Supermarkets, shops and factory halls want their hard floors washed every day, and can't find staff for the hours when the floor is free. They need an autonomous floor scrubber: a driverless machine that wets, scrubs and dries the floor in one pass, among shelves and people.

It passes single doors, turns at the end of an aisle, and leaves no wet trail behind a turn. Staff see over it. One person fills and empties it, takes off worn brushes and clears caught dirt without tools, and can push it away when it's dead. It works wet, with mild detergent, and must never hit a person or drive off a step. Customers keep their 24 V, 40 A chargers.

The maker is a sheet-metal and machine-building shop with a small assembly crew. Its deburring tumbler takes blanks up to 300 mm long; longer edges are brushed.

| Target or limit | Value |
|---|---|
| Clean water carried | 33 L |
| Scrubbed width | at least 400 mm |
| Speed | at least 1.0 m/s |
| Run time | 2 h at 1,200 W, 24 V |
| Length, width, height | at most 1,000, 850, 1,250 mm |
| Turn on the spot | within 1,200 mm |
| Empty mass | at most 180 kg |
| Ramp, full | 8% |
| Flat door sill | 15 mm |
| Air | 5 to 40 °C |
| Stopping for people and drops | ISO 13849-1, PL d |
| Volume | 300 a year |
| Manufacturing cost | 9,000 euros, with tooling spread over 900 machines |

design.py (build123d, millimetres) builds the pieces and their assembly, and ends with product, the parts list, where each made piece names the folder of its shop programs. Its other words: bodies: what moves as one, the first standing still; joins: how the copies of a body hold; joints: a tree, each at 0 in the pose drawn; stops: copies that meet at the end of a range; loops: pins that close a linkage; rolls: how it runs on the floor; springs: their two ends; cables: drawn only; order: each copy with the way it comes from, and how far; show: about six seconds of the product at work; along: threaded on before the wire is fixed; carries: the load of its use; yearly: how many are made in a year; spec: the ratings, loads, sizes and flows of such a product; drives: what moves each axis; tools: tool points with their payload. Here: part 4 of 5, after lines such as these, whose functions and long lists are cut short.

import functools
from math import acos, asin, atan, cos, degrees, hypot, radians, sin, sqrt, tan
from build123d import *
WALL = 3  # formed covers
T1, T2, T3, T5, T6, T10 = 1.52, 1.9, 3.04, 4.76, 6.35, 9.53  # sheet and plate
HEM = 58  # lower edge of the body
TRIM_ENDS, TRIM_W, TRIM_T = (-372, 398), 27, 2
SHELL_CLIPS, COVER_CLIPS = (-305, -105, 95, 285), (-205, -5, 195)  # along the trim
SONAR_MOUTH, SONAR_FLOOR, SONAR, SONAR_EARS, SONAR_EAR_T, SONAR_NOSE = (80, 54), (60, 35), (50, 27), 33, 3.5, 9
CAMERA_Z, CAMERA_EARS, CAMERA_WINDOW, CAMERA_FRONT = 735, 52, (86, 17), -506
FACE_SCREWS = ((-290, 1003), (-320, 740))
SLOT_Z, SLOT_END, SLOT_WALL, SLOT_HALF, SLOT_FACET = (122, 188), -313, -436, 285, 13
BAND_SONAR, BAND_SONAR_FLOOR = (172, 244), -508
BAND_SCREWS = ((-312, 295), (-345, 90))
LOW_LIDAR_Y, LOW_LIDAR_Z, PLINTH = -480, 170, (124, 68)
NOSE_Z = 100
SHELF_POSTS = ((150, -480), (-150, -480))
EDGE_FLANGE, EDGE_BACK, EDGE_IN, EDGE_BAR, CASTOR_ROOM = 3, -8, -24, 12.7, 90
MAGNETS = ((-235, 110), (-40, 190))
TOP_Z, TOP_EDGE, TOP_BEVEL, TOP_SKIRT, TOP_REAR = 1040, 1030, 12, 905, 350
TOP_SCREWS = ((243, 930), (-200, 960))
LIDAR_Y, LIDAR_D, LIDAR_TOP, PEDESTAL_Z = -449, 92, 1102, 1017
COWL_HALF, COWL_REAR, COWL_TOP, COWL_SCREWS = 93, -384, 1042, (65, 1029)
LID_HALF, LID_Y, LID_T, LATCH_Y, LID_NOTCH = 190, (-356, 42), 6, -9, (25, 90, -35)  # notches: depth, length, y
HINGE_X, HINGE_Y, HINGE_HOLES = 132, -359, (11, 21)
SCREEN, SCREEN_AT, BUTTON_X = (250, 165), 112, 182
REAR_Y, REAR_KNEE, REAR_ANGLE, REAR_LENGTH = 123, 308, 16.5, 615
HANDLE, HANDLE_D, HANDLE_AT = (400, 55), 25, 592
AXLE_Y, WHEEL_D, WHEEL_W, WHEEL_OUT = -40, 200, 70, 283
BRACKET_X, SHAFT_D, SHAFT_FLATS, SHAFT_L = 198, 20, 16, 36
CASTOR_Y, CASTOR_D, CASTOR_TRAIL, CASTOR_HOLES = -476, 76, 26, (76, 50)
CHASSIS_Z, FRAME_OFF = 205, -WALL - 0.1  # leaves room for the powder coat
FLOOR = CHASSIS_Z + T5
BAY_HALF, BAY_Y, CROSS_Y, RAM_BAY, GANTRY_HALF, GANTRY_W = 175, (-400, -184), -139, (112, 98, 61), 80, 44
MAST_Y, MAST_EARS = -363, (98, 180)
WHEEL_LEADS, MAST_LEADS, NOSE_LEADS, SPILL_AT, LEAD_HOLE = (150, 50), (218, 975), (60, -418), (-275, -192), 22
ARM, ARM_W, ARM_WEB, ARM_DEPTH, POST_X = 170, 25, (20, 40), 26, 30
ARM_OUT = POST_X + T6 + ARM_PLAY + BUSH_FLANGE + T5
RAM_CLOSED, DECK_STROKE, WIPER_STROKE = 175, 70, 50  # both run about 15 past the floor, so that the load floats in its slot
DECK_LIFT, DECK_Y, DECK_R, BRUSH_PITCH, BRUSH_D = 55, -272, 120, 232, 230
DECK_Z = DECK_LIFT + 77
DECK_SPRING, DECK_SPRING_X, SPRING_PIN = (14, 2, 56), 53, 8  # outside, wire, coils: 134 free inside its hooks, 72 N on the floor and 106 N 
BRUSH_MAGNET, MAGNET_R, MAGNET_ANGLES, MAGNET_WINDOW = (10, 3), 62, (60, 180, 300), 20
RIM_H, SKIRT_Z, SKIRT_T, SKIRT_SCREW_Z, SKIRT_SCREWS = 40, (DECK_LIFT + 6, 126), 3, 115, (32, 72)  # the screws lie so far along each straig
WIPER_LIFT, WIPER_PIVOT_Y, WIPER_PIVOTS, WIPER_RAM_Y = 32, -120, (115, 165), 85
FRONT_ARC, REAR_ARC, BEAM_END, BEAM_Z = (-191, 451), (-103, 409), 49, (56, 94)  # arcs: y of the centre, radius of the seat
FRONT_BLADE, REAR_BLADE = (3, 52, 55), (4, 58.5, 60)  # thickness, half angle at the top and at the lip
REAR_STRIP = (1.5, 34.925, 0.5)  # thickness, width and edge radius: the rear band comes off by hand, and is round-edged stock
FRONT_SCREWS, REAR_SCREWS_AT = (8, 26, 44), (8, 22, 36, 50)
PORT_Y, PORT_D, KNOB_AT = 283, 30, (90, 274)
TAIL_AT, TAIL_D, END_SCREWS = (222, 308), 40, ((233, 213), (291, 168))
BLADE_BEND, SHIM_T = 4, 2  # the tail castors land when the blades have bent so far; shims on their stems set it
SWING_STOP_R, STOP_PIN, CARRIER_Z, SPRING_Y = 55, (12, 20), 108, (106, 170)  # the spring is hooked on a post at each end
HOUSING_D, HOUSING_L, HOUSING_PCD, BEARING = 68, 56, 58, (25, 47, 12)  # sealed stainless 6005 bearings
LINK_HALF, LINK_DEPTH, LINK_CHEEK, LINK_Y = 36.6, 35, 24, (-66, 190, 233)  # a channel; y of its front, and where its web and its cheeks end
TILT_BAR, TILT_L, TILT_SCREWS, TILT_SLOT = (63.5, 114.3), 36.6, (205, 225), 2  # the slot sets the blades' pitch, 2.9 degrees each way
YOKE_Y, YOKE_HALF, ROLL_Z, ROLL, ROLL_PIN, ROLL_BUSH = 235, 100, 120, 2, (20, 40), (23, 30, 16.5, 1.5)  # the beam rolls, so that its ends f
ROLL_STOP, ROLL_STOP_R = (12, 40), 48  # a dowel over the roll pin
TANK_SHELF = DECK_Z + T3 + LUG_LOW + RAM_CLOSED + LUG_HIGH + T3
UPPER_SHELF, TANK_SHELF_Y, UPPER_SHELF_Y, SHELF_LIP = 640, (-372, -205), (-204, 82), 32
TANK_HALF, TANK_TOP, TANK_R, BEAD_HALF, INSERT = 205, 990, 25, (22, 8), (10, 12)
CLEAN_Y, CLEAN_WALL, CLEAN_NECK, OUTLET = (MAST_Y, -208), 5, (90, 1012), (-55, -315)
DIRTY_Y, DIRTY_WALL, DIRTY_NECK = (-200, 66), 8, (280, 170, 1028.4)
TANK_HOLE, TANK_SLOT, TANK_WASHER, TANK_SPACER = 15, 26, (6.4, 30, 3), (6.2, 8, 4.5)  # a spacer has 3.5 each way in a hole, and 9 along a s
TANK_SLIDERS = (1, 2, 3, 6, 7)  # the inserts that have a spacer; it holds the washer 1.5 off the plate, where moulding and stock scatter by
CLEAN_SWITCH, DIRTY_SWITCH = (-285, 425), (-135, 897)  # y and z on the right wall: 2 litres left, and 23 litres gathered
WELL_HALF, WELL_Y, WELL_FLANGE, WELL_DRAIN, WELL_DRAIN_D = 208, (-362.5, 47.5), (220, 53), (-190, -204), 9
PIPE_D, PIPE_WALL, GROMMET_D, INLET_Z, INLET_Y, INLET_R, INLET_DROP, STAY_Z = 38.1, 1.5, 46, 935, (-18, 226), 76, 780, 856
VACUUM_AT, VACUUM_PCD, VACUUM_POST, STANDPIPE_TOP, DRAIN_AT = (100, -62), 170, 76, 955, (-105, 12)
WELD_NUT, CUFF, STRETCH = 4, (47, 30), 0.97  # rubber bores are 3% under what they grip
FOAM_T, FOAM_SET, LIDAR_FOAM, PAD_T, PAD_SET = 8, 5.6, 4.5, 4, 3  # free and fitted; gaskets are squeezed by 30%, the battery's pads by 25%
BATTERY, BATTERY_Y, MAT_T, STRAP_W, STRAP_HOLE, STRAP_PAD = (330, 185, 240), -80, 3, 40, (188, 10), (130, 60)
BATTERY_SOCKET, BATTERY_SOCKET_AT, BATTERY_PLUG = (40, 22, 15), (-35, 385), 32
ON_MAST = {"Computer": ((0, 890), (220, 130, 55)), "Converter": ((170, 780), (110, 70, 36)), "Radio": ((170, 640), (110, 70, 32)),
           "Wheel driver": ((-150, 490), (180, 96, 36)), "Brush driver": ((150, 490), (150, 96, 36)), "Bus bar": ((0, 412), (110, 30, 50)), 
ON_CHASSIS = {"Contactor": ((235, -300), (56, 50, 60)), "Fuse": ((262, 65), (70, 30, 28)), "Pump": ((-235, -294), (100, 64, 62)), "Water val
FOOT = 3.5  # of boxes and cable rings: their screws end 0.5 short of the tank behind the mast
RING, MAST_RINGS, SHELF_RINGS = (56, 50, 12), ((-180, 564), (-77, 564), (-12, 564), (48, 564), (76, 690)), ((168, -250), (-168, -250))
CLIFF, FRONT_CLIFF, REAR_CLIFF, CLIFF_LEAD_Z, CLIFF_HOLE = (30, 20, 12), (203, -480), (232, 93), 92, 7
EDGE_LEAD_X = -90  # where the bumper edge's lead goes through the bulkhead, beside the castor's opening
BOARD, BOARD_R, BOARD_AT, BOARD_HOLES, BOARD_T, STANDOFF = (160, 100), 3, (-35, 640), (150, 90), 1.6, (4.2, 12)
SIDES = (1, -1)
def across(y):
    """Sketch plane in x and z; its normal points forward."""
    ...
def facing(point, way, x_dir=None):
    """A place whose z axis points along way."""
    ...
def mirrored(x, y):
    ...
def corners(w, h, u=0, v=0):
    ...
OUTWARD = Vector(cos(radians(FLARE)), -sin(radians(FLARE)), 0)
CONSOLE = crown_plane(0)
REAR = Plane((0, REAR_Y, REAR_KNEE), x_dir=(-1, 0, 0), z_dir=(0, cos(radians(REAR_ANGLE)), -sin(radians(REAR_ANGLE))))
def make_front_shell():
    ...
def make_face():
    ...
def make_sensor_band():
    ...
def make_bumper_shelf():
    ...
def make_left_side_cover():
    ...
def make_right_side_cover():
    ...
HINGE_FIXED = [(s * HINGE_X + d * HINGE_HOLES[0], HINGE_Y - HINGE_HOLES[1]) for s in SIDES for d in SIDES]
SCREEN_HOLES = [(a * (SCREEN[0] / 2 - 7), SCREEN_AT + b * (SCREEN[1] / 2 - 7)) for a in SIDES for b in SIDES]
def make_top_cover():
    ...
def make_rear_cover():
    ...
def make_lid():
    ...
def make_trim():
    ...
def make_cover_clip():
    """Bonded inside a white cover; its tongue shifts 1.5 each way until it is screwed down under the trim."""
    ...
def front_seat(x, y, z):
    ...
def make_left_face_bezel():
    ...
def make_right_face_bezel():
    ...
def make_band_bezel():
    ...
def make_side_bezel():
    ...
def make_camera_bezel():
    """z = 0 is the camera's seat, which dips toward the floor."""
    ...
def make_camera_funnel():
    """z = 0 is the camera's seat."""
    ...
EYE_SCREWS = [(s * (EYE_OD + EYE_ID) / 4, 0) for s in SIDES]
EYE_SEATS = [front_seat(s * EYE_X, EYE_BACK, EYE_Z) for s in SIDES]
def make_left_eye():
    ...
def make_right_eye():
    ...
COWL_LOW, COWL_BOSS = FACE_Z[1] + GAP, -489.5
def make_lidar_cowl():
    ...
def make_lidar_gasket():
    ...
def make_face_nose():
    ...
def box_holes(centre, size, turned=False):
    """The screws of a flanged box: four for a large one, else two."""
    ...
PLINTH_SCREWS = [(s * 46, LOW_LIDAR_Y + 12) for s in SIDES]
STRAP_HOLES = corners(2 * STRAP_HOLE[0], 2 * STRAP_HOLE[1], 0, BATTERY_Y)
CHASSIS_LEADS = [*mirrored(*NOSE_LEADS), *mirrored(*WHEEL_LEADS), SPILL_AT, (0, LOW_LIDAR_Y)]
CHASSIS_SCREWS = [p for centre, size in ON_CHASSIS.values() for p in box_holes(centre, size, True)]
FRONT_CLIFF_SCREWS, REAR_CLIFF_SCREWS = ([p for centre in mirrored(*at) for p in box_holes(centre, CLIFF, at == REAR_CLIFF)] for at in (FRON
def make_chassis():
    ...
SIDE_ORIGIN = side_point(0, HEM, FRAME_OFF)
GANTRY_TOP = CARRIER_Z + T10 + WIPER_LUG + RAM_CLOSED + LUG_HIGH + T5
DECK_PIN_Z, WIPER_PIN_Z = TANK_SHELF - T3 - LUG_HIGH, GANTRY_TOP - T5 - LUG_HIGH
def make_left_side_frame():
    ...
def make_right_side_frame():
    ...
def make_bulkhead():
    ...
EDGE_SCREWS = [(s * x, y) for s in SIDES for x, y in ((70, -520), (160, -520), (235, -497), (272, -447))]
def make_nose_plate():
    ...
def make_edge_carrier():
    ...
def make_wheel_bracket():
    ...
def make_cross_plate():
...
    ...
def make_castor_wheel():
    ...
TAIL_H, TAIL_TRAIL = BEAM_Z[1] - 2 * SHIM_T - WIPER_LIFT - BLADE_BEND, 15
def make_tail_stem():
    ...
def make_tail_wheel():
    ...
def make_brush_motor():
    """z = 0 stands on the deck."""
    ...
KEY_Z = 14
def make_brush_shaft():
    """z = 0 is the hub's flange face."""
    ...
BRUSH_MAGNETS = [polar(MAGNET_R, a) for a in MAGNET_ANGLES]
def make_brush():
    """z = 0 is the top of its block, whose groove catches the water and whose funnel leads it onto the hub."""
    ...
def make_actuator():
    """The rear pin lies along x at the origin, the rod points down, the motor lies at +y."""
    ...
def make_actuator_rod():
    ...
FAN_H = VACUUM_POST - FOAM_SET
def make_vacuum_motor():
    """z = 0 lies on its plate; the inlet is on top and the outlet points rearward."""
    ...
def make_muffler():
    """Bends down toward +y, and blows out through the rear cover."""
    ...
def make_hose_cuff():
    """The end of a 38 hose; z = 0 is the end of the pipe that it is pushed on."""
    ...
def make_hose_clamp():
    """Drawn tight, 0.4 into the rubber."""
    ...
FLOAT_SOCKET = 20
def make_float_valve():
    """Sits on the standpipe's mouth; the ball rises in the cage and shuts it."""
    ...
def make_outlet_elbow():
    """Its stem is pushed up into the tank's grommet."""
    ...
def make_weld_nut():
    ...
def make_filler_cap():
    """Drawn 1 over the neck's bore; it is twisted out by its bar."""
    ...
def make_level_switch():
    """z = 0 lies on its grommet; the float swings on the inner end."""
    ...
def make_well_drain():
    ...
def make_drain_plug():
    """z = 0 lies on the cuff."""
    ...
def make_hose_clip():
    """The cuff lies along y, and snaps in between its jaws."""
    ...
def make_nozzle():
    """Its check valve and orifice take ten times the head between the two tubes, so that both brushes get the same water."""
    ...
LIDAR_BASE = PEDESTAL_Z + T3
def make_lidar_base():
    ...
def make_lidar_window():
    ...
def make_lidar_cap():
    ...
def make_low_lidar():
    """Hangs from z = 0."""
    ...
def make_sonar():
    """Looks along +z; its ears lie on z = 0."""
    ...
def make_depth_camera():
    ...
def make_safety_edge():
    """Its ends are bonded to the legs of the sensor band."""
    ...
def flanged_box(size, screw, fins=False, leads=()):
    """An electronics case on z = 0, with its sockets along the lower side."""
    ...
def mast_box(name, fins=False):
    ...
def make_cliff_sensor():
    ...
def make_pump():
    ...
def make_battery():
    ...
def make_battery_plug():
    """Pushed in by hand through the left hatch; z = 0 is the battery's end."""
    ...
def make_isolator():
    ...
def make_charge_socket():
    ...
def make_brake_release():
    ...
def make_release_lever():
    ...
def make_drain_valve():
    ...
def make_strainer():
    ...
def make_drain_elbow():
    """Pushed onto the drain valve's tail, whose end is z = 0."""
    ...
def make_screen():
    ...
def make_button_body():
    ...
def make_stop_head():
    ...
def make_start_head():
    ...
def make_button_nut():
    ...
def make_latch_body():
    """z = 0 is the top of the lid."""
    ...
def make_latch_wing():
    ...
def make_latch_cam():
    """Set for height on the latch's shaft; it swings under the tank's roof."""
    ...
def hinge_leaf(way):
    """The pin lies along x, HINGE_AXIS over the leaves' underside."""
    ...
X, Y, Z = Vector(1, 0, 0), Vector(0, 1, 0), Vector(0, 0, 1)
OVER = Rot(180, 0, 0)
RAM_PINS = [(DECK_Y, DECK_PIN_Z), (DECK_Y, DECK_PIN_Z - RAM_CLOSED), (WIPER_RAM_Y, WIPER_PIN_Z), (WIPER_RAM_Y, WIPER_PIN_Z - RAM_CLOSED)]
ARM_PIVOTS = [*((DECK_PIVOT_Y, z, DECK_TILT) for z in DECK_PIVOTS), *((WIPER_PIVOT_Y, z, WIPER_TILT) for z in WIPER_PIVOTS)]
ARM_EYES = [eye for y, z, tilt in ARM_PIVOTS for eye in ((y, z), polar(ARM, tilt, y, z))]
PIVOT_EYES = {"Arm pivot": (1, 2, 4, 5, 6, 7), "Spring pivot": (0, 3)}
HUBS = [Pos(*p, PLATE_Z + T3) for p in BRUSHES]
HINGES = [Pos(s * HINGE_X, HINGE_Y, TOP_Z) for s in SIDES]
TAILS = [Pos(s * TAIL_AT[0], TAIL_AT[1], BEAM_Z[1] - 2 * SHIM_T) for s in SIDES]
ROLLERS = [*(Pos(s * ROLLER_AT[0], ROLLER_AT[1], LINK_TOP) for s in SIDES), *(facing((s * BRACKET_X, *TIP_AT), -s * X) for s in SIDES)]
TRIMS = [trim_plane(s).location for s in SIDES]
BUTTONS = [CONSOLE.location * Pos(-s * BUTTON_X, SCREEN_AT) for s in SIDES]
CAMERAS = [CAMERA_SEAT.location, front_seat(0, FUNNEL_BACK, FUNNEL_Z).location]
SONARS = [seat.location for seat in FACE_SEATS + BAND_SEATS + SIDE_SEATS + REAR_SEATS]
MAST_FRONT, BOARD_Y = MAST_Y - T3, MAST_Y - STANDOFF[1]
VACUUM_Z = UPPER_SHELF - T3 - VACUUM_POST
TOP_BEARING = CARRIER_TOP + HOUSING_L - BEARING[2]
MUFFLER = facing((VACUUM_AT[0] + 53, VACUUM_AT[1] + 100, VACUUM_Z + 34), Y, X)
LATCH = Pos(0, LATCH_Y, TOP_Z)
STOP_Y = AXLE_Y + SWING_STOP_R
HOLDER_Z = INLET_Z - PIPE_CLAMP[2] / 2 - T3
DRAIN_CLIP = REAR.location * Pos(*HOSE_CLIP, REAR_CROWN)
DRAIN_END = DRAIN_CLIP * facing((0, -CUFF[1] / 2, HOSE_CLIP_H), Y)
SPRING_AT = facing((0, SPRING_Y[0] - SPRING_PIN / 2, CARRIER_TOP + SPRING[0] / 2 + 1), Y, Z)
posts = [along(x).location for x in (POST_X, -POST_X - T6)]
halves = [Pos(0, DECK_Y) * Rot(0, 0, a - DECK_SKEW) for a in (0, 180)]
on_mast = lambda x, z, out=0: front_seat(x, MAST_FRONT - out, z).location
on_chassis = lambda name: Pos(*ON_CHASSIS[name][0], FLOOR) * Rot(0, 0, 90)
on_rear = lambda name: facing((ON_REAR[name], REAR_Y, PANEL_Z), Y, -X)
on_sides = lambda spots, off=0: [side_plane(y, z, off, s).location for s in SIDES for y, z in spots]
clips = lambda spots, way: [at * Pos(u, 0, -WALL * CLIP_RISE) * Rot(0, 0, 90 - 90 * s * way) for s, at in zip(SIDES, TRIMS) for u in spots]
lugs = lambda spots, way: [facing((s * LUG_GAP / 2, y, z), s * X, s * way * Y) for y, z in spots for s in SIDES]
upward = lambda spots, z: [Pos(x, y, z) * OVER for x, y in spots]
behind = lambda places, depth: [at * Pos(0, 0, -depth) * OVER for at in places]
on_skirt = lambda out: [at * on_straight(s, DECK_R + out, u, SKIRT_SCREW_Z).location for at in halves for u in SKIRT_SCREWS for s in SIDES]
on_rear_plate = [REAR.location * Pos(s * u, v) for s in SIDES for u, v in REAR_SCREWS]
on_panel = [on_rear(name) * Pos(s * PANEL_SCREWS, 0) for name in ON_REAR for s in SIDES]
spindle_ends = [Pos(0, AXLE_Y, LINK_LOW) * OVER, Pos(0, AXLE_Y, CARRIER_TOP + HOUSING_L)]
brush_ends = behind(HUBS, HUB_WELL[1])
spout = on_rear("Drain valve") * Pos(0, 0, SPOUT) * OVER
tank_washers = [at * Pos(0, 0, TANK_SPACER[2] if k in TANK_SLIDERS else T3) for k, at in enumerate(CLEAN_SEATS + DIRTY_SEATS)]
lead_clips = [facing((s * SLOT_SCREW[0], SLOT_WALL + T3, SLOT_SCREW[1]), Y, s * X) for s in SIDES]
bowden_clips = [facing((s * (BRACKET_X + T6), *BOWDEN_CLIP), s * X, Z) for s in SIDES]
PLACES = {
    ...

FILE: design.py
    "Castor screw": upward(corners(*CASTOR_HOLES, 0, CASTOR_Y), NOSE_Z - 4),
    # Lifts
    "Lift arm": [Pos(0, y, z) * Rot(tilt, 0, 0) * facing((0, 0, ARM_DEPTH), -Z, -X) for y, z, tilt in ARM_PIVOTS],
    "Arm bush": [facing((s * (ARM_OUT - T5), y, z), -s * X) for y, z in ARM_EYES for s in SIDES],
    **{name: [facing((s * (POST_X + T6), *ARM_EYES[k]), s * X) for k in eyes for s in SIDES] for name, eyes in PIVOT_EYES.items()},
    "Deck spring": [facing((s * DECK_SPRING_X, *ARM_EYES[0]), DECK_DIAGONAL, X) * Pos(0, 0, -SPRING_PIN / 2) for s in SIDES],
    "Slotted lug": lugs([(DECK_Y, DECK_TOP)], 1),
    "Carrier lug": lugs([(WIPER_RAM_Y, CARRIER_TOP)], 1),
    "Actuator": [Pos(0, DECK_Y, DECK_PIN_Z), Pos(0, WIPER_RAM_Y, WIPER_PIN_Z) * Rot(0, 0, 180)],
    "Actuator pin": [facing((-15, y, z), X) for y, z in RAM_PINS],
    "Actuator nut": [facing((-15, y, z), -X) for y, z in RAM_PINS],
    # Brush deck
    "Deck post": posts,
    "Deck half": halves,
    "Skirt screw": on_skirt(T2 + SKIRT_T + T1),
    "Brush motor": [Pos(*p, DECK_TOP) for p in BRUSHES],
    "Motor screw": upward(MOTOR_SCREWS, DECK_Z),
    "Hub": HUBS,
    "Brush key": [at * Pos(0, 0, KEY_Z) for at in HUBS],
    "Shaft washer": brush_ends,
    "Spindle washer": spindle_ends,
    "Shaft screw": [at * Pos(0, 0, 2) for at in brush_ends + spindle_ends],
    "Drive plate": [HUBS[0] * OVER, HUBS[1] * Pos(0, 0, -T3)],
    "Plate screw": [at * Pos(*p, -T3) * OVER for at in HUBS for p in HUB_HOLES],
    "Brush": [at * Pos(0, 0, -T3) for at in HUBS],
    "Brush magnet": [at * Pos(*p, -T3) * OVER for at in HUBS for p in BRUSH_MAGNETS],
    "Nozzle": [Pos(*p, DECK_TOP) for p in NOZZLES],
    "Nozzle nut": upward(NOZZLES, DECK_Z),
    # Squeegee
    "Carrier post": posts,
    "Housing screw": upward([(u, AXLE_Y + v) for u, v in HOUSING_HOLES], CARRIER_Z),
    "Swing bearing": [Pos(0, AXLE_Y, z) for z in (CARRIER_TOP, TOP_BEARING)],
    "Tilt screw": [facing((s * LINK_HALF, y, TILT_SCREW_Z), s * X) for s in SIDES for y in TILT_SCREWS],
    "Roll bush": [facing((0, y, ROLL_Z), -s * Y) for y, s in zip(TILT_Y, SIDES)],
    "Beam knob": [Pos(s * KNOB_AT[0], KNOB_AT[1], BEAM_Z[1] + T5) for s in SIDES],
    "End plate": [Pos(0, 0, BEAM_Z[1]), Pos(0, 0, LINK_TOP) * Rot(0, 180, 0)],
    "End plate screw": [Pos(s * x, y, LINK_TOP) for s in SIDES for x, y in END_SCREWS],
    "Roller pin": ROLLERS,
    "Guard roller": [at * Pos(0, 0, 1.6) for at in ROLLERS],
    "Tail castor": TAILS,
    "Tail wheel": [at * facing((0, TAIL_TRAIL, TAIL_D / 2 - TAIL_H), X) for at in TAILS],
    "Tail knob": [at * Pos(0, 0, 2 * SHIM_T + T6) for at in TAILS],
    "Tail shim": [at * Pos(0, 0, z) for at in TAILS for z in (0, SHIM_T)],
    "Front blade screw": [on_arc(FRONT_ARC, s * a, -FRONT_BLADE[0] - T1).location * OVER for s in SIDES for a in FRONT_SCREWS],
    "Wing screw": [on_arc(REAR_ARC, s * a, REAR_BLADE[0] + REAR_STRIP[0]).location for s in SIDES for a in REAR_SCREWS_AT],
    "Hose spigot": [Pos(0, PORT_Y, BEAM_Z[1] - SPIGOT_SEAT), Pos(*DRAIN_AT, UPPER_SHELF + 9 - SPIGOT_L)],
    # Tanks
    "Tank insert": CLEAN_SEATS + DIRTY_SEATS,
    "Tank spacer": [(CLEAN_SEATS + DIRTY_SEATS)[k] for k in TANK_SLIDERS],
    "Tank washer": tank_washers,
    "Tank screw": [at * Pos(0, 0, TANK_WASHER[2]) for at in tank_washers],
    "Tank grommet": [*upward([VACUUM_AT, DRAIN_AT], UPPER_SHELF), facing((0, DIRTY_Y[1], INLET_Z), Y)],
    "Pipe grommet": [*upward([VACUUM_AT], STANDPIPE_TOP - FLOAT_SOCKET), Pos(*VACUUM_AT, VACUUM_Z + FAN_H), *upward([(0, INLET_Y[1])], STAY_Z)],
    "Pipe clamp": [Pos(0, CLAMP_Y, INLET_Z) * turn for turn in (OVER, Pos())],
    "Holder nut": upward(mirrored(CLAMP_PITCH / 2, CLAMP_Y), HOLDER_Z),
    **{name: [Pos(*p, INLET_Z + PIPE_CLAMP[2] / 2 + z) for p in mirrored(CLAMP_PITCH / 2, CLAMP_Y)] for name, z in (("Clamp washer", 0), ("Clamp screw", 1.6))},
    **{name: [facing((-TANK_HALF - out, *p), -X) for p in (CLEAN_SWITCH, DIRTY_SWITCH)] for name, out in (("Switch grommet", 0), ("Level switch", 3))},
    "Hose cuff": [*upward([(0, PORT_Y)], BEAM_Z[1] - SPIGOT_SEAT + SPIGOT_L), Pos(0, INLET_Y[1], INLET_DROP), Pos(*DRAIN_AT, UPPER_SHELF + 9 - SPIGOT_L), spout, DRAIN_END],
    "Hose clamp": [Pos(*DRAIN_AT, UPPER_SHELF + 14 - SPIGOT_L), on_rear("Drain valve") * Pos(0, 0, -32), MUFFLER * Pos(0, 0, -15), Pos(0, INLET_Y[1], INLET_DROP + 5), spout * Pos(0, 0, 10)],
    "Weld nut": upward(VACUUM_POSTS, UPPER_SHELF - T3),
    "Vacuum sleeve": [Pos(*p, VACUUM_Z) for p in VACUUM_POSTS],
    "Vacuum screw": upward(VACUUM_POSTS, VACUUM_Z - T3),
    # Electrics
    "Strap pad": [Pos(s * STRAP_PAD[0], BATTERY_Y, STRAP_Z - PAD_T) for s in SIDES],
    "Strap screw": [Pos(*p, FLOOR + T3) for p in STRAP_HOLES],
    "Mast screw": [on_mast(*p, FOOT) for centre, size in ON_MAST.values() for p in box_holes(centre, size)],
    "Chassis screw": [Pos(*p, FLOOR + FOOT) for p in CHASSIS_SCREWS],
    "Panel screw": [at * Pos(0, 0, 3) for at in on_panel],
    "Cable grommet": [*(Pos(*p, FLOOR) for p in CHASSIS_LEADS), *(on_mast(*p) for p in mirrored(*MAST_LEADS))],
    "Lead grommet": [facing((x, SLOT_WALL + T3, z), Y) for x, z in (*mirrored(FRONT_CLIFF[0], CLIFF_LEAD_Z), (EDGE_LEAD_X, CLIFF_LEAD_Z))],
    **{name: [*(on_mast(*p, out) for p in MAST_RINGS), *upward(SHELF_RINGS, TANK_SHELF - T3 - out)] for name, out in (("Cable ring", 0), ("Ring screw", FOOT))},
    "Lead clip": lead_clips,
    "Slot screw": behind(lead_clips, T3),
    "Slot nut": [at * Pos(0, 0, 2.4) for at in lead_clips],
    "Bowden clip": bowden_clips,
    "Bowden screw": [at * Pos(0, 0, 2.4) for at in bowden_clips],
    "Cliff sensor": [*upward(mirrored(*FRONT_CLIFF), NOSE_Z), *(at * Rot(0, 0, 90) for at in upward(mirrored(*REAR_CLIFF), CHASSIS_Z))],
    "Cliff screw": upward(FRONT_CLIFF_SCREWS, NOSE_Z - FOOT) + upward(REAR_CLIFF_SCREWS, CHASSIS_Z - FOOT),
    "Standoff": [on_mast(*p, -T3) for p in BOARD_SCREWS],
    "Board screw": [front_seat(x, BOARD_Y - BOARD_T, z).location for x, z in BOARD_SCREWS],
    "Lidar screw": upward(LIDAR_SCREWS, PEDESTAL_Z),
    "Low lidar screw": [Pos(s * 18, LOW_LIDAR_Y, LOW_LIDAR_Z + WALL) for s in SIDES],
    "Plinth screw": [Pos(*p, FLOOR) for p in PLINTH_SCREWS],
    "Sonar": SONARS,
    "Sonar screw": [at * Pos(s * SONAR_EARS, 0, -SONAR_EAR_T) * OVER for at in SONARS for s in SIDES],
    "Depth camera": CAMERAS,
    "Camera screw": [at * Pos(s * CAMERA_EARS, 0, -2) * OVER for at in CAMERAS for s in SIDES],
    "Eye board": [seat.offset(-BOARD_T).location for seat in EYE_SEATS],
    "Eye screw": [seat.location * Pos(*p, -BOARD_T) * OVER for seat in EYE_SEATS for p in EYE_SCREWS],
    "Screen screw": [CONSOLE.location * Pos(*p, -WALL) * OVER for p in SCREEN_HOLES],
    "Button nut": [at * Pos(0, 0, -WALL) * OVER for at in BUTTONS],
    # Covers
    "Shelf post": [Pos(*p, NOSE_Z + T6) for p in SHELF_POSTS],
    "Shelf screw": upward(SHELF_POSTS, NOSE_Z),
    "Edge screw": upward(EDGE_SCREWS, NOSE_Z - EDGE_FLANGE - EDGE_BAR),
    "Band bezel": [Pos(), Pos(0, 0, 2 * BAND_SONAR[1]) * Rot(0, 180, 0)],
    "Side bezel": SONARS[4:6],
    "Rear bezel": SONARS[6:],
    "Handle screw": behind([REAR.location * Pos(*p) for p in mirrored(HANDLE[0] / 2, HANDLE_AT)], T3),
    "Band screw": on_sides(BAND_SCREWS),
    "Face screw": on_sides(FACE_SCREWS),
    "Top screw": on_sides(TOP_SCREWS),
    "Cowl screw": [facing((s * COWL_SCREWS[0], COWL_BOSS - WALL, COWL_SCREWS[1]), -Y) for s in SIDES],
    "Rear screw": [at * Pos(0, 0, WALL) for at in on_rear_plate],
    "Hinge": HINGES,
    "Hinge screw": [Pos(*p, TOP_Z + 4) for p in HINGE_FIXED],
    "Lid screw": [Pos(x, 2 * HINGE_Y - y, TOP_Z + 4) for x, y in HINGE_FIXED],
    "Lid nut": upward([(x, 2 * HINGE_Y - y) for x, y in HINGE_FIXED], TOP_Z - LID_T),
    "Latch nut": behind([LATCH], LID_T),
    "Cover clip": clips(SHELL_CLIPS, 1) + clips(COVER_CLIPS, -1),
    "Cover magnet": on_sides(MAGNETS, FRAME_OFF),
    "Trim": TRIMS,
    "Trim screw": [at * Pos(u, 0, TRIM_T) for at in TRIMS for u in SHELL_CLIPS + COVER_CLIPS],
}

if __name__ == "__main__":
    assembly = Compound(children=[
        Pos(0, 0, CHASSIS_Z) * make_chassis(),  # Chassis-1
        facing(SIDE_ORIGIN, -OUTWARD, Z) * make_left_side_frame(),  # Left side frame-1
        facing((-SIDE_ORIGIN.X, 0, HEM), (OUTWARD.X, -OUTWARD.Y, 0), Z) * make_right_side_frame(),  # Right side frame-1
        facing((0, SLOT_WALL, 0), Y, X) * make_bulkhead(),  # Bulkhead-1
        Pos(0, 0, NOSE_Z) * make_nose_plate(),  # Nose plate-1
        *[at * make_wheel_bracket() for at in PLACES["Wheel bracket"]],  # Wheel bracket
        across(CROSS_Y + T5).location * make_cross_plate(),  # Cross plate-1
        *[at * make_deck_hanger() for at in PLACES["Deck hanger"]],  # Deck hanger
        *[at * make_squeegee_hanger() for at in PLACES["Squeegee hanger"]],  # Squeegee hanger
        facing((0, sum(TANK_SHELF_Y) / 2, TANK_SHELF), -Z, Y) * make_lower_shelf(),  # Lower shelf-1
        facing((0, sum(UPPER_SHELF_Y) / 2, UPPER_SHELF), -Z, Y) * make_upper_shelf(),  # Upper shelf-1
        facing((0, MAST_Y, TANK_SHELF), -Y, Z) * make_mast(),  # Mast-1
        facing((0, MAST_FRONT, PEDESTAL_Z), Z, -Y) * make_lidar_pedestal(),  # Lidar pedestal-1
        facing((0, REAR_Y, FLOOR), -Y, Z) * make_rear_plate(),  # Rear plate-1
        *[at * make_battery_rail() for at in PLACES["Battery rail"]],  # Battery rail
        Pos(0, 0, STAY_Z) * make_pipe_stay(),  # Pipe stay-1
        *[at * make_clinch_nut() for at in PLACES["Clinch nut"]],  # Clinch nut
        *[at * make_gantry_leg() for at in PLACES["Gantry leg"]],  # Gantry leg
        Pos(0, WIPER_RAM_Y, GANTRY_TOP - T5) * make_gantry(),  # Gantry-1
        *[at * make_upper_lug() for at in PLACES["Upper lug"]],  # Upper lug
        Pos(0, CASTOR_Y, NOSE_Z) * make_castor_plate(),  # Castor plate-1
        Pos(0, CASTOR_Y, NOSE_Z) * castor_fork(CASTOR_D, NOSE_Z, CASTOR_TRAIL, 52, 56),  # Castor fork-1
        facing((0, CASTOR_Y + CASTOR_TRAIL, CASTOR_D / 2), X) * make_castor_wheel(),  # Castor wheel-1
        *[at * button_screw(6, 10) for at in PLACES["Castor screw"]],  # Castor screw
        *[at * make_hub_stator() for at in PLACES["Wheel"]],  # Wheel stator
        *[at * make_hub_rotor() for at in PLACES["Wheel"]],  # Wheel rotor
        *[at * make_tyre() for at in PLACES["Wheel"]],  # Tyre
        *[at * washer(20, 28.6, 14) for at in PLACES["Wheel bearing"]],  # Wheel bearing inner ring
        *[at * washer(28.8, 47, 14) for at in PLACES["Wheel bearing"]],  # Wheel bearing outer ring
        *[at * make_hub_brake() for at in PLACES["Wheel"]],  # Wheel brake
        *[at * Pos(0, 0, 47) * washer(20, 44, 6) for at in PLACES["Wheel"]],  # Wheel encoder
        *[at * washer(21, 37, 3) for at in PLACES["Axle washer"]],  # Axle washer
        *[at * nut(20, 30, 18, 6) for at in PLACES["Axle nut"]],  # Axle nut
        *[at * make_lift_arm() for at in PLACES["Lift arm"]],  # Lift arm
        *[at * flanged_bush(8, 10, 15, 5.5) for at in PLACES["Arm bush"]],  # Arm bush
        *[at * shoulder_screw(10) for at in PLACES["Arm pivot"]],  # Arm pivot
        *[at * shoulder_screw(25) for at in PLACES["Spring pivot"]],  # Spring pivot
        *[at * make_deck_spring() for at in PLACES["Deck spring"]],  # Deck spring
        *[at * make_slotted_lug() for at in PLACES["Slotted lug"]],  # Slotted lug
        *[at * make_carrier_lug() for at in PLACES["Carrier lug"]],  # Carrier lug
        *[at * make_actuator() for at in PLACES["Actuator"]],  # Actuator case
        *[at * make_actuator_rod() for at in PLACES["Actuator"]],  # Actuator rod
        *[at * facing((-8, 0, -RAM_CLOSED), X) * washer(8.1, 10, 16) for at in PLACES["Actuator"]],  # Rod eye bush
        *[at * shoulder_screw(30) for at in PLACES["Actuator pin"]],  # Actuator pin
        *[at * nut(6, 10, 5.2, 1.8) for at in PLACES["Actuator nut"]],  # Actuator nut
        Pos(0, 0, DECK_Z) * make_deck_plate(),  # Deck plate-1
        *[at * make_deck_post() for at in PLACES["Deck post"]],  # Deck post
        *[at * make_deck_rim() for at in PLACES["Deck half"]],  # Deck rim
        *[at * make_splash_skirt() for at in PLACES["Deck half"]],  # Splash skirt
        *[at * make_skirt_band() for at in PLACES["Deck half"]],  # Skirt band
        *[at * button_screw(4, 10) for at in PLACES["Skirt screw"]],  # Skirt screw
        *[at * make_brush_motor() for at in PLACES["Brush motor"]],  # Brush motor
        *[at * cap_screw(6, 12) for at in PLACES["Motor screw"]],  # Motor screw
        *[at * make_brush_shaft() for at in PLACES["Hub"]],  # Brush shaft
        *[at * make_key() for at in PLACES["Brush key"]],  # Brush key
        *[at * make_brush_hub() for at in PLACES["Hub"]],  # Brush hub
        *[at * washer(8.4, 24, 2) for at in PLACES["Shaft washer"]],  # Shaft washer
        *[at * cap_screw(8, 16) for at in PLACES["Shaft screw"]],  # Shaft screw
        *[at * make_drive_plate() for at in PLACES["Drive plate"]],  # Drive plate
        *[at * button_screw(5, 10) for at in PLACES["Plate screw"]],  # Plate screw
        *[at * make_brush() for at in PLACES["Brush"]],  # Brush
        *[at * magnet(*BRUSH_MAGNET) for at in PLACES["Brush magnet"]],  # Brush magnet
        *[at * make_nozzle() for at in PLACES["Nozzle"]],  # Nozzle
        *[at * nut(6, 10, 5.2) for at in PLACES["Nozzle nut"]],  # Nozzle nut
        Pos(0, 0, CARRIER_Z) * make_carrier(),  # Carrier-1
        *[at * make_carrier_post() for at in PLACES["Carrier post"]],  # Carrier post
        Pos(0, AXLE_Y, CARRIER_TOP) * make_swing_housing(),  # Swing housing-1
        *[at * button_screw(5, 20) for at in PLACES["Housing screw"]],  # Housing screw
        *[at * washer(BEARING[0], 32, BEARING[2]) for at in PLACES["Swing bearing"]],  # Swing bearing inner ring
        *[at * washer(32.2, *BEARING[1:]) for at in PLACES["Swing bearing"]],  # Swing bearing outer ring
        Pos(0, AXLE_Y, LINK_TOP) * make_swing_spindle(),  # Swing spindle-1
        Pos(0, AXLE_Y, CARRIER_TOP + BEARING[2]) * make_swing_spacer(),  # Swing spacer-1
        facing((0, 0, LINK_TOP), -Z, -X) * make_swing_link(),  # Swing link-1
        Pos(0, 0, LINK_LOW) * make_link_floor(),  # Link floor-1
        *[at * washer(*SPINDLE_WASHER) for at in PLACES["Spindle washer"]],  # Spindle washer
        Pos(0, STOP_Y, LINK_TOP - T5) * dowel(*STOP_PIN),  # Stop pin-1
        Pos(0, SPRING_Y[0], CARRIER_TOP) * shoulder_screw(16),  # Spring anchor-1
        Pos(0, SPRING_Y[1], LINK_TOP) * shoulder_screw(30),  # Spring post-1
        SPRING_AT * make_centring_spring(),  # Centring spring-1
        Pos() * make_tilt_block(),  # Tilt block-1
        *[at * cap_screw(6, 20) for at in PLACES["Tilt screw"]],  # Tilt screw
        *[at * flanged_bush(ROLL_PIN[0], *ROLL_BUSH) for at in PLACES["Roll bush"]],  # Roll bush
        facing((0, YOKE_Y + T5 + 2, ROLL_Z + ROLL_STOP_R), -Y) * dowel(*ROLL_STOP),  # Roll stop-1
        facing((0, KNOB_AT[1], BEAM_Z[1]), Z, -Y) * make_yoke(),  # Yoke-1
        facing((0, YOKE_Y, ROLL_Z), -Y) * shoulder_screw(ROLL_PIN[1], ROLL_PIN[0]),  # Roll pin-1
        facing((0, YOKE_Y + T5, ROLL_Z), Y) * nut(16, 24, 10.5, 5.5),  # Roll nut-1
        Pos() * make_squeegee_beam(),  # Squeegee beam-1
        *[at * star_knob(40, 20) for at in PLACES["Beam knob"]],  # Beam knob
        Pos() * make_front_blade(),  # Front blade-1
        Pos() * make_front_blade_band(),  # Front blade band-1
        *[at * button_screw(5, 12) for at in PLACES["Front blade screw"]],  # Front blade screw
        Pos() * make_rear_blade(),  # Rear blade-1
        Pos() * make_rear_blade_band(),  # Rear blade band-1
        *[at * make_wing_screw() for at in PLACES["Wing screw"]],  # Wing screw
        *[at * make_end_plate() for at in PLACES["End plate"]],  # End plate
        *[at * button_screw(6, 16) for at in PLACES["End plate screw"]],  # End plate screw
        *[at * washer(8.4, 16, 1.6) for at in PLACES["Roller pin"]],  # Roller washer
        *[at * make_guard_roller() for at in PLACES["Guard roller"]],  # Guard roller
        *[at * shoulder_screw(20) for at in PLACES["Roller pin"]],  # Roller pin
        *[at * make_tail_stem() for at in PLACES["Tail castor"]],  # Tail stem
        *[at * castor_fork(TAIL_D, TAIL_H, TAIL_TRAIL, 18, 34) for at in PLACES["Tail castor"]],  # Tail fork
        *[at * make_tail_wheel() for at in PLACES["Tail wheel"]],  # Tail wheel
        *[at * star_knob(40, 0) for at in PLACES["Tail knob"]],  # Tail knob
        *[at * washer(10.5, 20, SHIM_T) for at in PLACES["Tail shim"]],  # Tail shim
        *[at * make_hose_cuff() for at in PLACES["Hose cuff"]],  # Hose cuff
        *[at * make_hose_clamp() for at in PLACES["Hose clamp"]],  # Hose clamp
        *[at * make_hose_spigot() for at in PLACES["Hose spigot"]],  # Hose spigot
        Pos() * make_clean_tank(),  # Clean tank-1
        Pos() * make_recovery_tank(),  # Recovery tank-1
        *[at * make_tank_insert() for at in PLACES["Tank insert"]],  # Tank insert
        *[at * washer(*TANK_SPACER) for at in PLACES["Tank spacer"]],  # Tank spacer
        *[at * washer(*TANK_WASHER) for at in PLACES["Tank washer"]],  # Tank washer
        *[at * button_screw(6, 16) for at in PLACES["Tank screw"]],  # Tank screw
        Pos(0, CLEAN_AT, CLEAN_NECK[1]) * make_filler_cap(),  # Filler cap-1
        Pos(*OUTLET, TANK_SHELF) * OVER * grommet(16, OUTLET_HOLE),  # Outlet grommet-1
        Pos(*OUTLET, TANK_SHELF) * make_outlet_elbow(),  # Outlet elbow-1
        on_rear("Strainer") * make_strainer(),  # Strainer-1
        *[at * grommet(PIPE_D, GROMMET_D) for at in PLACES["Pipe grommet"]],  # Pipe grommet
        *[at * grommet(PIPE_D, GROMMET_D, DIRTY_WALL) for at in PLACES["Tank grommet"]],  # Tank grommet
        *[at * grommet(16, OUTLET_HOLE, DIRTY_WALL) for at in PLACES["Switch grommet"]],  # Switch grommet

        *[at * make_level_switch() for at in PLACES["Level switch"]],  # Level switch
        Pos(*VACUUM_AT, STANDPIPE_TOP - STANDPIPE_L) * make_standpipe(),  # Standpipe-1
        Pos(*VACUUM_AT, STANDPIPE_TOP) * make_float_valve(),  # Float valve-1
        Pos() * make_inlet_pipe(),  # Inlet pipe-1
        Pos(0, 0, HOLDER_Z) * make_basket_holder(),  # Basket holder-1
        *[at * make_holder_nut() for at in PLACES["Holder nut"]],  # Holder nut
        *[at * make_pipe_clamp() for at in PLACES["Pipe clamp"]],  # Pipe clamp
        *[at * washer(6.4, 12, 1.6) for at in PLACES["Clamp washer"]],  # Clamp washer
        *[at * cap_screw(6, 70) for at in PLACES["Clamp screw"]],  # Clamp screw
        Pos(0, BASKET_Y, INLET_Z) * make_debris_basket(),  # Debris basket-1
        Pos(*VACUUM_AT, VACUUM_Z) * make_vacuum_motor(),  # Vacuum motor-1
        Pos(*VACUUM_AT, VACUUM_Z + FAN_H) * make_vacuum_gasket(),  # Vacuum gasket-1
        Pos(*VACUUM_AT, VACUUM_Z - T3) * make_vacuum_plate(),  # Vacuum plate-1
        *[at * make_weld_nut() for at in PLACES["Weld nut"]],  # Weld nut
        *[at * grommet(19, LEAD_HOLE) for at in PLACES["Cable grommet"]],  # Cable grommet
        *[at * grommet(3.3, CLIFF_HOLE, T3) for at in PLACES["Lead grommet"]],  # Lead grommet
        *[at * make_cable_ring() for at in PLACES["Cable ring"]],  # Cable ring
        *[at * button_screw(3, 6) for at in PLACES["Ring screw"]],  # Ring screw
        *[at * make_lead_clip() for at in PLACES["Lead clip"]],  # Lead clip
        *[at * make_bowden_clip() for at in PLACES["Bowden clip"]],  # Bowden clip
        *[at * button_screw(4, 8) for at in PLACES["Bowden screw"]],  # Bowden screw
        *[at * button_screw(4, 12) for at in PLACES["Slot screw"]],  # Slot screw
        *[at * nut(4, 7, 3.2, 1.8) for at in PLACES["Slot nut"]],  # Slot nut
        *[at * washer(5.3, 10, VACUUM_POST - WELD_NUT) for at in PLACES["Vacuum sleeve"]],  # Vacuum sleeve
        *[at * cap_screw(5, 80) for at in PLACES["Vacuum screw"]],  # Vacuum screw
        MUFFLER * make_muffler(),  # Muffler-1
        on_chassis("Pump") * make_pump(),  # Pump-1
        on_chassis("Water valve") * flanged_box(ON_CHASSIS["Water valve"][1], 4),  # Water valve-1
        on_rear("Drain valve") * make_drain_valve(),  # Drain valve-1
        on_rear("Drain valve") * Pos(0, 0, -35) * make_drain_elbow(),  # Drain elbow-1
        DRAIN_END * Pos(0, 0, CUFF[1]) * make_drain_plug(),  # Drain plug-1
        DRAIN_CLIP * make_hose_clip(),  # Hose clip-1
        DRAIN_CLIP * Pos(0, 0, 4) * button_screw(5, 16),  # Clip screw-1
        DRAIN_CLIP * Pos(0, 0, -WALL) * OVER * nut(5, 8, 4.7, 1.5),  # Clip nut-1
        Pos(0, BATTERY_Y, FLOOR) * make_battery_mat(),  # Battery mat-1
        Pos(0, BATTERY_Y, BATTERY_TOP - BATTERY[2]) * make_battery(),  # Battery-1
        facing((BATTERY[0] / 2, *BATTERY_SOCKET_AT), X, Y) * make_battery_plug(),  # Battery plug-1
        facing((0, BATTERY_Y, STRAP_Z + T3), -Z, X) * make_battery_strap(),  # Battery strap-1
        *[at * make_strap_pad() for at in PLACES["Strap pad"]],  # Strap pad
        *[at * button_screw(4, 8) for at in PLACES["Strap screw"]],  # Strap screw
        on_chassis("Fuse") * flanged_box(ON_CHASSIS["Fuse"][1], 4),  # Fuse-1
        on_chassis("Contactor") * flanged_box(ON_CHASSIS["Contactor"][1], 4),  # Contactor-1
        *[at * button_screw(4, 8) for at in PLACES["Chassis screw"]],  # Chassis screw
        on_rear("Isolator") * make_isolator(),  # Isolator-1
        on_rear("Charge socket") * make_charge_socket(),  # Charge socket-1
        on_rear("Brake release") * make_brake_release(),  # Brake release-1
        on_rear("Brake release") * make_release_lever(),  # Release lever-1
        *[at * button_screw(4, 10) for at in PLACES["Panel screw"]],  # Panel screw
        on_mast(*ON_MAST["Computer"][0]) * mast_box("Computer", True),  # Computer-1
        on_mast(*ON_MAST["Converter"][0]) * mast_box("Converter", True),  # Converter-1
        on_mast(*ON_MAST["Radio"][0]) * mast_box("Radio"),  # Radio-1
        on_mast(*ON_MAST["Wheel driver"][0]) * mast_box("Wheel driver", True),  # Wheel driver-1
        on_mast(*ON_MAST["Brush driver"][0]) * mast_box("Brush driver", True),  # Brush driver-1
        on_mast(*ON_MAST["Bus bar"][0]) * mast_box("Bus bar"),  # Bus bar-1
        on_mast(*ON_MAST["Safety relay"][0]) * mast_box("Safety relay"),  # Safety relay-1
        *[at * button_screw(3, 6) for at in PLACES["Mast screw"]],  # Mast screw
        *[at * washer(3, *STANDOFF) for at in PLACES["Standoff"]],  # Standoff
        on_mast(*BOARD_AT, STANDOFF[1] - T3) * make_control_board(),  # Control board-1
        *[at * button_screw(3, 6) for at in PLACES["Board screw"]],  # Board screw
        Pos(0, LIDAR_Y, LIDAR_BASE) * make_lidar_base(),  # Lidar base-1
        Pos(0, LIDAR_Y, LIDAR_BASE) * make_lidar_window(),  # Lidar window-1
        Pos(0, LIDAR_Y, LIDAR_BASE) * make_lidar_cap(),  # Lidar cap-1
        *[at * button_screw(5, 10) for at in PLACES["Lidar screw"]],  # Lidar screw
        Pos(0, LOW_LIDAR_Y, LOW_LIDAR_Z) * make_lidar_plinth(),  # Lidar plinth-1
        Pos(0, LOW_LIDAR_Y, LOW_LIDAR_Z) * make_low_lidar(),  # Low lidar-1
        *[at * button_screw(3, 10) for at in PLACES["Low lidar screw"]],  # Low lidar screw
        *[at * tapping_screw(13) for at in PLACES["Plinth screw"]],  # Plinth screw
        *[at * make_sonar() for at in PLACES["Sonar"]],  # Sonar
        *[at * tapping_screw(9.5) for at in PLACES["Sonar screw"]],  # Sonar screw
        *[at * make_depth_camera() for at in PLACES["Depth camera"]],  # Depth camera
        *[at * tapping_screw(9.5) for at in PLACES["Camera screw"]],  # Camera screw
        *[at * make_cliff_sensor() for at in PLACES["Cliff sensor"]],  # Cliff sensor
        *[at * button_screw(3, 6) for at in PLACES["Cliff screw"]],  # Cliff screw
        Pos() * make_bumper_shelf(),  # Bumper shelf-1
        *[at * make_shelf_post() for at in PLACES["Shelf post"]],  # Shelf post
        *[at * button_screw(4, 12) for at in PLACES["Shelf screw"]],  # Shelf screw
        Pos() * make_safety_edge(),  # Safety edge-1
        Pos(0, 0, NOSE_Z - EDGE_FLANGE - EDGE_BAR) * make_edge_carrier(),  # Edge carrier-1
        *[at * button_screw(4, 20) for at in PLACES["Edge screw"]],  # Edge screw
        Pos() * make_sensor_band(),  # Sensor band-1
        *[at * make_band_bezel() for at in PLACES["Band bezel"]],  # Band bezel
        CAMERAS[1] * make_camera_funnel(),  # Camera funnel-1
        *[at * cover_screw() for at in PLACES["Band screw"]],  # Band screw
        Pos() * make_face(),  # Face-1
        Pos() * make_left_face_bezel(),  # Left face bezel-1
        Pos() * make_right_face_bezel(),  # Right face bezel-1
        CAMERAS[0] * make_camera_bezel(),  # Camera bezel-1
        make_face_nose(),  # Face nose-1
        Pos() * make_left_eye(),  # Left eye-1
        Pos() * make_right_eye(),  # Right eye-1
        *[at * make_eye_board() for at in PLACES["Eye board"]],  # Eye board
        *[at * tapping_screw(9.5) for at in PLACES["Eye screw"]],  # Eye screw
        *[at * cover_screw() for at in PLACES["Face screw"]],  # Face screw
        Pos() * make_top_cover(),  # Top cover-1
        Pos() * make_tank_well(),  # Tank well-1
        Pos(0, 0, WELL_LOW - FOAM_T) * make_filler_gasket(),  # Filler gasket-1
        Pos(0, 0, WELL_LOW - FOAM_T) * make_neck_gasket(),  # Neck gasket-1
        Pos(*WELL_DRAIN, WELL_LOW - 0.1) * make_well_drain(),  # Well drain-1
        *[at * cover_screw() for at in PLACES["Top screw"]],  # Top screw
        CONSOLE.location * Pos(0, SCREEN_AT) * make_screen(),  # Screen-1
        *[at * button_screw(4, 8) for at in PLACES["Screen screw"]],  # Screen screw
        BUTTONS[0] * make_button_body(),  # Stop button-1
        BUTTONS[0] * make_stop_head(),  # Stop head-1
        BUTTONS[1] * make_button_body(),  # Start button-1
        BUTTONS[1] * make_start_head(),  # Start head-1
        *[at * make_button_nut() for at in PLACES["Button nut"]],  # Button nut
        Pos() * make_lidar_cowl(),  # Lidar cowl-1
        Pos(0, LIDAR_Y, COWL_TOP - WALL - LIDAR_FOAM) * make_lidar_gasket(),  # Lidar gasket-1
        *[at * button_screw(3, 10) for at in PLACES["Cowl screw"]],  # Cowl screw
        Pos(0, 0, TOP_Z - LID_T) * make_lid(),  # Lid-1
        Pos(0, 0, TOP_Z - LID_T - FOAM_T) * make_lid_gasket(),  # Lid gasket-1
        LATCH * make_latch_body(),  # Latch body-1
        LATCH * make_latch_wing(),  # Latch wing-1
        LATCH * make_latch_cam(),  # Latch cam-1
        PLACES["Latch nut"][0] * make_button_nut(),  # Latch nut-1
        *[at * hinge_leaf(-1) for at in PLACES["Hinge"]],  # Fixed leaf
        *[at * hinge_leaf(1) for at in PLACES["Hinge"]],  # Lid leaf
        *[at * button_screw(4, 16) for at in PLACES["Hinge screw"]],  # Hinge screw
        *[at * button_screw(4, 16) for at in PLACES["Lid screw"]],  # Lid screw
        *[at * nut(4, 7, 3.2, 1.8) for at in PLACES["Lid nut"]],  # Lid nut
        REAR.location * make_rear_cover(),  # Rear cover-1
        *[at * cover_screw() for at in PLACES["Rear screw"]],  # Rear screw
        *[at * make_side_bezel() for at in PLACES["Rear bezel"]],  # Rear bezel
        REAR.location * Pos(0, HANDLE_AT) * make_handle(),  # Handle-1
        *[at * button_screw(8, 16) for at in PLACES["Handle screw"]],  # Handle screw
        Pos() * make_front_shell(),  # Front shell-1
        Pos() * make_left_side_cover(),  # Left side cover-1
        Pos() * make_right_side_cover(),  # Right side cover-1
        *[at * make_side_bezel() for at in PLACES["Side bezel"]],  # Side bezel
        *[at * make_cover_clip() for at in PLACES["Cover clip"]],  # Cover clip
        *[at * magnet(20, 12) for at in PLACES["Cover magnet"]],  # Cover magnet
        *[at * make_trim() for at in PLACES["Trim"]],  # Trim
        *[at * button_screw(3, 10) for at in PLACES["Trim screw"]],  # Trim screw
    ])

# ---------------------------------------------------------------- product

SHARED = {"Wheel": ("Wheel stator", "Wheel rotor", "Tyre", "Wheel brake", "Wheel encoder"), "Wheel bearing": ("Wheel bearing inner ring", "Wheel bearing outer ring"),
          "Actuator": ("Actuator case", "Actuator rod", "Rod eye bush"), "Deck half": ("Deck rim", "Splash skirt", "Skirt band"), "Hub": ("Brush shaft", "Brush hub"),
          "Swing bearing": ("Swing bearing inner ring", "Swing bearing outer ring"), "Roller pin": ("Roller washer",), "Tail castor": ("Tail stem", "Tail fork"), "Hinge": ("Fixed leaf", "Lid leaf")}
STANDS = {**PLACES, **{name: PLACES[key] for key, names in SHARED.items() for name in names}}


def every(*names):
    """All copies of these pieces; the name of a copy or a group stands for itself."""
    return [c for n in names for c in ([n] if n[-1].isdigit() or n[0] == "@" else [f"{n}-{k + 1}" for k in range(len(STANDS.get(n, [0])))])]


def some(name, *numbers):
    return [f"{name}-{k}" for k in numbers]


def made(material, finish, *names, **more):
    return {n: {"folder": n.lower().replace(" ", "_"), "material": material, "finish": finish, **more} for n in names}


def standard(size, *names, finish="stainless steel"):
    return {n: {"bought": size, "finish": finish} for n in names}


def bought(name, what, material, finish, grams, *threads):
    return {name: {"bought": what, "material": material, "finish": finish, "grams": grams, **({"threads": list(threads)} if threads else {})}}


PITCH = {3: 0.5, 4: 0.7, 5: 0.8, 6: 1, 8: 1.25, 10: 1.5, 16: 2, 20: 2.5, 22: 1.5}


def thread(male, d, z0, z1, x=0, y=0):
    return {"male": male, "d": d, "pitch": PITCH[d], "from": [x, y, z0], "to": [x, y, z1]}


def shoulder(length, grams, name, d=8):
    size, tip = SHOULDERS[d][:2]
    return bought(name, f"shoulder screw {d} x {length}, M{size}, ISO 7379, stainless A2", "stainless steel 304", "stainless steel", grams, thread(True, size, -0.5, -tip))


STEEL, GREY, DARK, BLACK, WHITE, YELLOW = "mild steel S235", "#38393b paint", "#454648 plastic", "#141415 plastic", "#f2f2f2 plastic", "#e3c810 plastic"
WELDED = ["Chassis", "Left side frame", "Right side frame", "Bulkhead", "Nose plate", "Wheel bracket", "Cross plate", "Deck hanger", "Squeegee hanger", "Lower shelf", "Upper shelf",
          "Mast", "Lidar pedestal", "Rear plate", "Pipe stay", "Battery rail", "Gantry leg", "Gantry", "Upper lug"]
HUB_MOTOR = "hub motor 200 mm, 24 V 200 W, 15 N m, with encoder and 16 N m spring brake with cable release"
ACTUATOR = "linear actuator 24 V 1,000 N, stroke 70, 7.5 mm/s, self-locking, with adjustable limit switches, IP65"
GEAR_MOTOR = "brush gear motor 24 V 150 W, 11:1, 270 rpm, with lip seal"
SWING_BEARING = "ball bearing 6005-2RS, 25 x 47 x 12, stainless, sealed on both sides"
CASTOR, TAIL_CASTOR = "twin-wheel swivel castor 76, holes 76 x 50, 100 kg", "swivel castor 40, stem M10 x 25"
LID_LATCH = "sealed quarter-turn compression latch 22 with wing, adjustable grip 45 to 60, stainless"
LIDAR, HINGE = "3D lidar, 16 beams, 12 V 8 W, Ethernet", "torque hinge 40 x 56, 2 N m, with stop, for M4"
STOP, START = "mushroom stop switch 22 mm, latching, two positive-opening NC contacts, 24 V 6 A", "push button 22 mm, 1 NO"
RELEASE = "panel lever for two Bowden cables, with a detent at each end and an NC contact"

# Every screw of the running gear, the lifts, the deck and the carrier that has no locking nut is set with medium thread locker.
pieces = {
    **made(STEEL, GREY, *WELDED, "Lift arm", "Slotted lug", "Deck plate", "Deck post", "Deck rim", "Carrier", "Carrier post", "Carrier lug", "Swing link", "Link floor", "Yoke", "End plate", "Edge carrier", "Battery strap", "Vacuum plate"),
    **made("stainless steel 17-4PH", "stainless steel", "Swing spindle"),  # in condition H1025, as somebody will step on the beam
    **made("stainless steel 304", "stainless steel", "Skirt band", "Swing spacer", "Hose spigot", "Standpipe", "Inlet pipe", "Basket holder", "Centring spring", "Deck spring"),
    **made("stainless steel 430", "stainless steel", "Drive plate"),
    **made("stainless steel 304", GREY, "Front blade band", "Rear blade band"),
    **made("aluminium 6061-T6", "aluminium", "Brush hub", "Swing housing", "Tilt block"),
    **made("aluminium A356", GREY, "Squeegee beam"),
    **made("acetal (POM)", DARK, "Guard roller"),
    **made("rubber NR", "#e3c810 rubber", "Front blade", "Rear blade"),
    **made("rubber EPDM", "black rubber", "Splash skirt", "Battery mat"),
    **made("foam", "black rubber", "Lid gasket", "Filler gasket", "Neck gasket", "Lidar gasket", "Vacuum gasket", "Strap pad"),
    **made("HDPE", "#6d7378 plastic", "Clean tank", "Recovery tank"),
    **made("ABS", WHITE, "Front shell", "Left side cover", "Right side cover", "Side bezel"),
    **made("ABS", DARK, "Sensor band", "Rear cover", "Tank well", "Cover clip"),
    **made("ABS", DARK, "Rear bezel", folder="side_bezel"),
    **made("ABS", "#2a2b2c plastic", "Top cover", "Lid", "Bumper shelf", "Lidar cowl", "Lidar plinth", "Camera funnel", "Band bezel"),
    **made("ABS", YELLOW, "Trim"),
    **made("PC", BLACK, "Face"),
    **made("PP", DARK, "Debris basket"),
    **made("ABS", BLACK, "Left face bezel", "Right face bezel", "Camera bezel", "Face nose"),
    **made("PC", "#ffee66 plastic", "Left eye", "Right eye"),
    **made("FR4", "green", "Control board", "Eye board"),
    **standard("ISO7380 M3x6", "Board screw", "Mast screw", "Ring screw", "Cliff screw"),
    **standard("ISO7380 M3x10", "Low lidar screw", "Cowl screw", "Trim screw", finish="blackened steel"),
    **standard("ISO7380 M4x8", "Chassis screw", "Strap screw", "Screen screw", "Bowden screw"),
    **standard("ISO7380 M4x20", "Edge screw"),
    **standard("ISO7380 M4x10", "Skirt screw", "Panel screw"),
    **standard("ISO7380 M4x12", "Slot screw", finish="blackened steel"),
    **standard("ISO7380 M4x12", "Shelf screw"),
    **standard("ISO7380 M4x16", "Lid screw", "Hinge screw"),
    **standard("ISO7380 M5x10", "Plate screw", "Lidar screw"),
    **standard("ISO7380 M5x12", "Front blade screw"),
    **standard("ISO7380 M5x16", "Clip screw"),
    **standard("ISO7380 M5x20", "Housing screw"),
    **standard("ISO7380 M6x10", "Castor screw"),
    **standard("ISO7380 M6x16", "End plate screw", "Tank screw"),
    **standard("ISO7380 M8x16", "Handle screw"),
    **standard("ISO4762 M5x80", "Vacuum screw"),
    **standard("ISO4762 M6x12", "Motor screw"),
    **standard("ISO4762 M6x20", "Tilt screw"),
    **standard("ISO4762 M8x16", "Shaft screw"),
    **standard("TAPPING 2.9x9.5", "Sonar screw", "Camera screw", "Eye screw"),
    **standard("TAPPING 2.9x13", "Plinth screw"),
    **standard("ISO10511 M4", "Lid nut", "Slot nut"),
    **standard("ISO7040 M5", "Clip nut"),
    **standard("ISO7040 M6", "Actuator nut"),
    **bought("Roll nut", "nylon-insert lock nut M16, low form, DIN 985, stainless A2", "stainless steel 304", "stainless steel", 32, thread(False, 16, 0, 10.5)),
    **standard("ISO4032 M6", "Nozzle nut"),
    **standard("CLINCH M4", "Clinch nut"),
    "Holder nut": {"bought": "CLINCH M6", "material": "stainless steel 17-4PH", "finish": "stainless steel"},  # the hardened kind, made for stainless sheet
    **standard("ISO7089 M6", "Clamp washer"),
    **standard("ISO4762 M6x70", "Clamp screw"),
    **standard("STANDOFF M3x12", "Standoff"),
    **standard("ISO2338 12x20", "Stop pin", finish=GREY),
    **standard("ISO2338 12x40", "Roll stop"),
    **standard("ISO7089 M10", "Tail shim"),
    **standard("ISO7040 M20", "Axle nut", finish="zinc steel"),
    **standard("ISO7089 M20", "Axle washer", finish="zinc steel"),
    **standard("ISO7089 M8", "Roller washer"),
    **standard("MAGNET 20x12", "Cover magnet", finish="nickel"),
    **standard("MAGNET 10x3", "Brush magnet", finish="nickel"),
    **shoulder(10, 11, "Arm pivot"), **shoulder(16, 13, "Spring anchor"), **shoulder(30, 19, "Spring post"), **shoulder(20, 15, "Roller pin"), **shoulder(25, 17, "Spring pivot"), **shoulder(30, 19, "Actuator pin"), **shoulder(ROLL_PIN[1], 200, "Roll pin", ROLL_PIN[0]),
    **{name: bought(name, "flanged button screw ISO 7380-2 M4 x 10, stainless, black", "stainless steel 304", "blackened steel", 1.5, thread(True, 4, 0, -10))[name] for name in ("Band screw", "Face screw", "Top screw", "Rear screw")},
    **bought("Swing bearing inner ring", SWING_BEARING, "stainless steel 420", "stainless steel", 28), **bought("Swing bearing outer ring", SWING_BEARING, "stainless steel 420", "stainless steel", 52),
    **bought("Roll bush", "flanged plain bush 20 x 23 x 16.5, flange 30, plastic", "filled pa6 with solid lubricant", "dark grey plastic", 3.1),
    **bought("Arm bush", "flanged plain bush 8 x 10 x 5.5, flange 15, plastic", "filled pa6 with solid lubricant", "dark grey plastic", 0.37),
    **bought("Shaft washer", "large or penny washer ISO7093 M8, 24 x 2, zinc steel", "mild steel", "zinc steel", 6.2),
    **bought("Spindle washer", "mudguard washer 8.4 x 30 x 2, stainless", "stainless steel 304", "stainless steel", 10),
    **bought("Brush key", "shaft key 5 x 5 x 20, round ends", "steel C45", "bright steel", 3.7),
    **bought("Vacuum sleeve", "round spacer M5 x 72, bore 5.3, outside 10, aluminium", "aluminium", "aluminium", 11),
    **bought("Shelf post", "bonding standoff M4 x 16, head 24", "stainless steel 304", "stainless steel", 13, thread(False, 4, 0, 10)),
    **bought("Tank insert", "closed-end knurled mould-in insert M6 x 12", "brass", "brass", 5.5, thread(False, 6, 0, 1.5 - INSERT[1])),
    **bought("Tank washer", "thick mudguard washer 6.4 x 30 x 3, stainless", "stainless steel 304", "stainless steel", 16), **bought("Tank spacer", "round spacer M6 x 4.5, bore 6.2, outside 8, stainless", "stainless steel 304", "stainless steel", 0.7),
    **bought("Wing screw", "wing screw M5 x 16, stainless", "stainless steel 304", "stainless steel", 7, thread(True, 5, 0, -16)),
    **bought("Beam knob", "star knob DIN6336 40, stud M8 x 20", "PA6", BLACK, 30, thread(True, 8, 0, -20)),
    **bought("Tail knob", "star knob DIN6336 40, bush M10", "PA6", DARK, 28, thread(False, 10, 0, 20)),
    **bought("Castor plate", CASTOR, "steel", GREY, 330), **bought("Castor fork", CASTOR, "steel", GREY, 330), **bought("Castor wheel", CASTOR, "polyurethane", DARK, 260),
    **bought("Tail stem", TAIL_CASTOR, "steel", "zinc steel", 60, thread(True, 10, 0, 25)), **bought("Tail fork", TAIL_CASTOR, "steel", GREY, 70), **bought("Tail wheel", TAIL_CASTOR, "polyurethane", DARK, 35),
    **bought("Wheel stator", HUB_MOTOR, "steel", "bright steel", 2100, thread(True, 20, -T6, -SHAFT_L)), **bought("Wheel rotor", HUB_MOTOR, "aluminium", GREY, 1900),
    **bought("Tyre", HUB_MOTOR, "polyurethane", "#303132 plastic", 900), **bought("Wheel brake", HUB_MOTOR, "steel", "blackened steel", 360), **bought("Wheel encoder", HUB_MOTOR, "FR4", "green", 20),
    **bought("Wheel bearing inner ring", HUB_MOTOR, "bearing steel", "bright steel", 36), **bought("Wheel bearing outer ring", HUB_MOTOR, "bearing steel", "bright steel", 70),
    **bought("Actuator case", ACTUATOR, "aluminium", "aluminium", 720), **bought("Actuator rod", ACTUATOR, "stainless steel 304", "stainless steel", 160),
    **bought("Rod eye bush", ACTUATOR, "filled pa6 with solid lubricant", "dark grey plastic", 0.6),
    **bought("Brush motor", GEAR_MOTOR, "steel", "black paint", 3400, *(thread(False, 6, 0, 14, *p) for p in MOTOR_HOLES)), **bought("Brush shaft", GEAR_MOTOR, "stainless steel 420", "bright steel", 130, thread(False, 8, -2, 18)),
    **bought("Brush", "disc brush 230, nylon bristles, three drive studs", "PP", "#2f5f9e plastic", 850),
    **bought("Nozzle", "push-in nozzle M6 x 10 for 8 tube, orifice 1.2, with 0.2 bar check valve", "brass", "brass", 14, thread(True, 6, 0, -10)),
    **bought("Filler cap", "vented push-in bung 80 with grip bar", "rubber EPDM", "#2f5f9e rubber", 46), **bought("Drain plug", "push-in hose plug 38 with grip", "PP", DARK, 14),
    **bought("Level switch", "side-entry float switch with reed contact, push-in stem 16", "PP", WHITE, 16), **bought("Well drain", "flanged tube spigot 11", "ABS", DARK, 1),
    **bought("Hose clip", "snap-in pipe clip 47 with locating peg, for M5", "PP", DARK, 12), **bought("Handle", "tubular bow handle 400, 25 across, M8", "aluminium", "black paint", 320, *(thread(False, 8, 0, 18, s * HANDLE[0] / 2) for s in SIDES)),
    **bought("Tank grommet", "top-hat grommet 38 x 46 for a wall of 8", "rubber EPDM", "black rubber", 13), **bought("Switch grommet", "top-hat grommet 16 x 22 for walls of 5 to 8", "rubber EPDM", "black rubber", 5),
    **bought("Lead grommet", "cable grommet 3 x 7", "rubber EPDM", "black rubber", 1), **bought("Lead clip", "nylon P-clip 3, for M4", "PA6", BLACK, 0.5), **bought("Cable ring", "split cable ring 56 x 50, for M3", "PA6", BLACK, 7),
    **bought("Bowden clip", "nylon P-clip 4, for M4", "PA6", BLACK, 0.6),
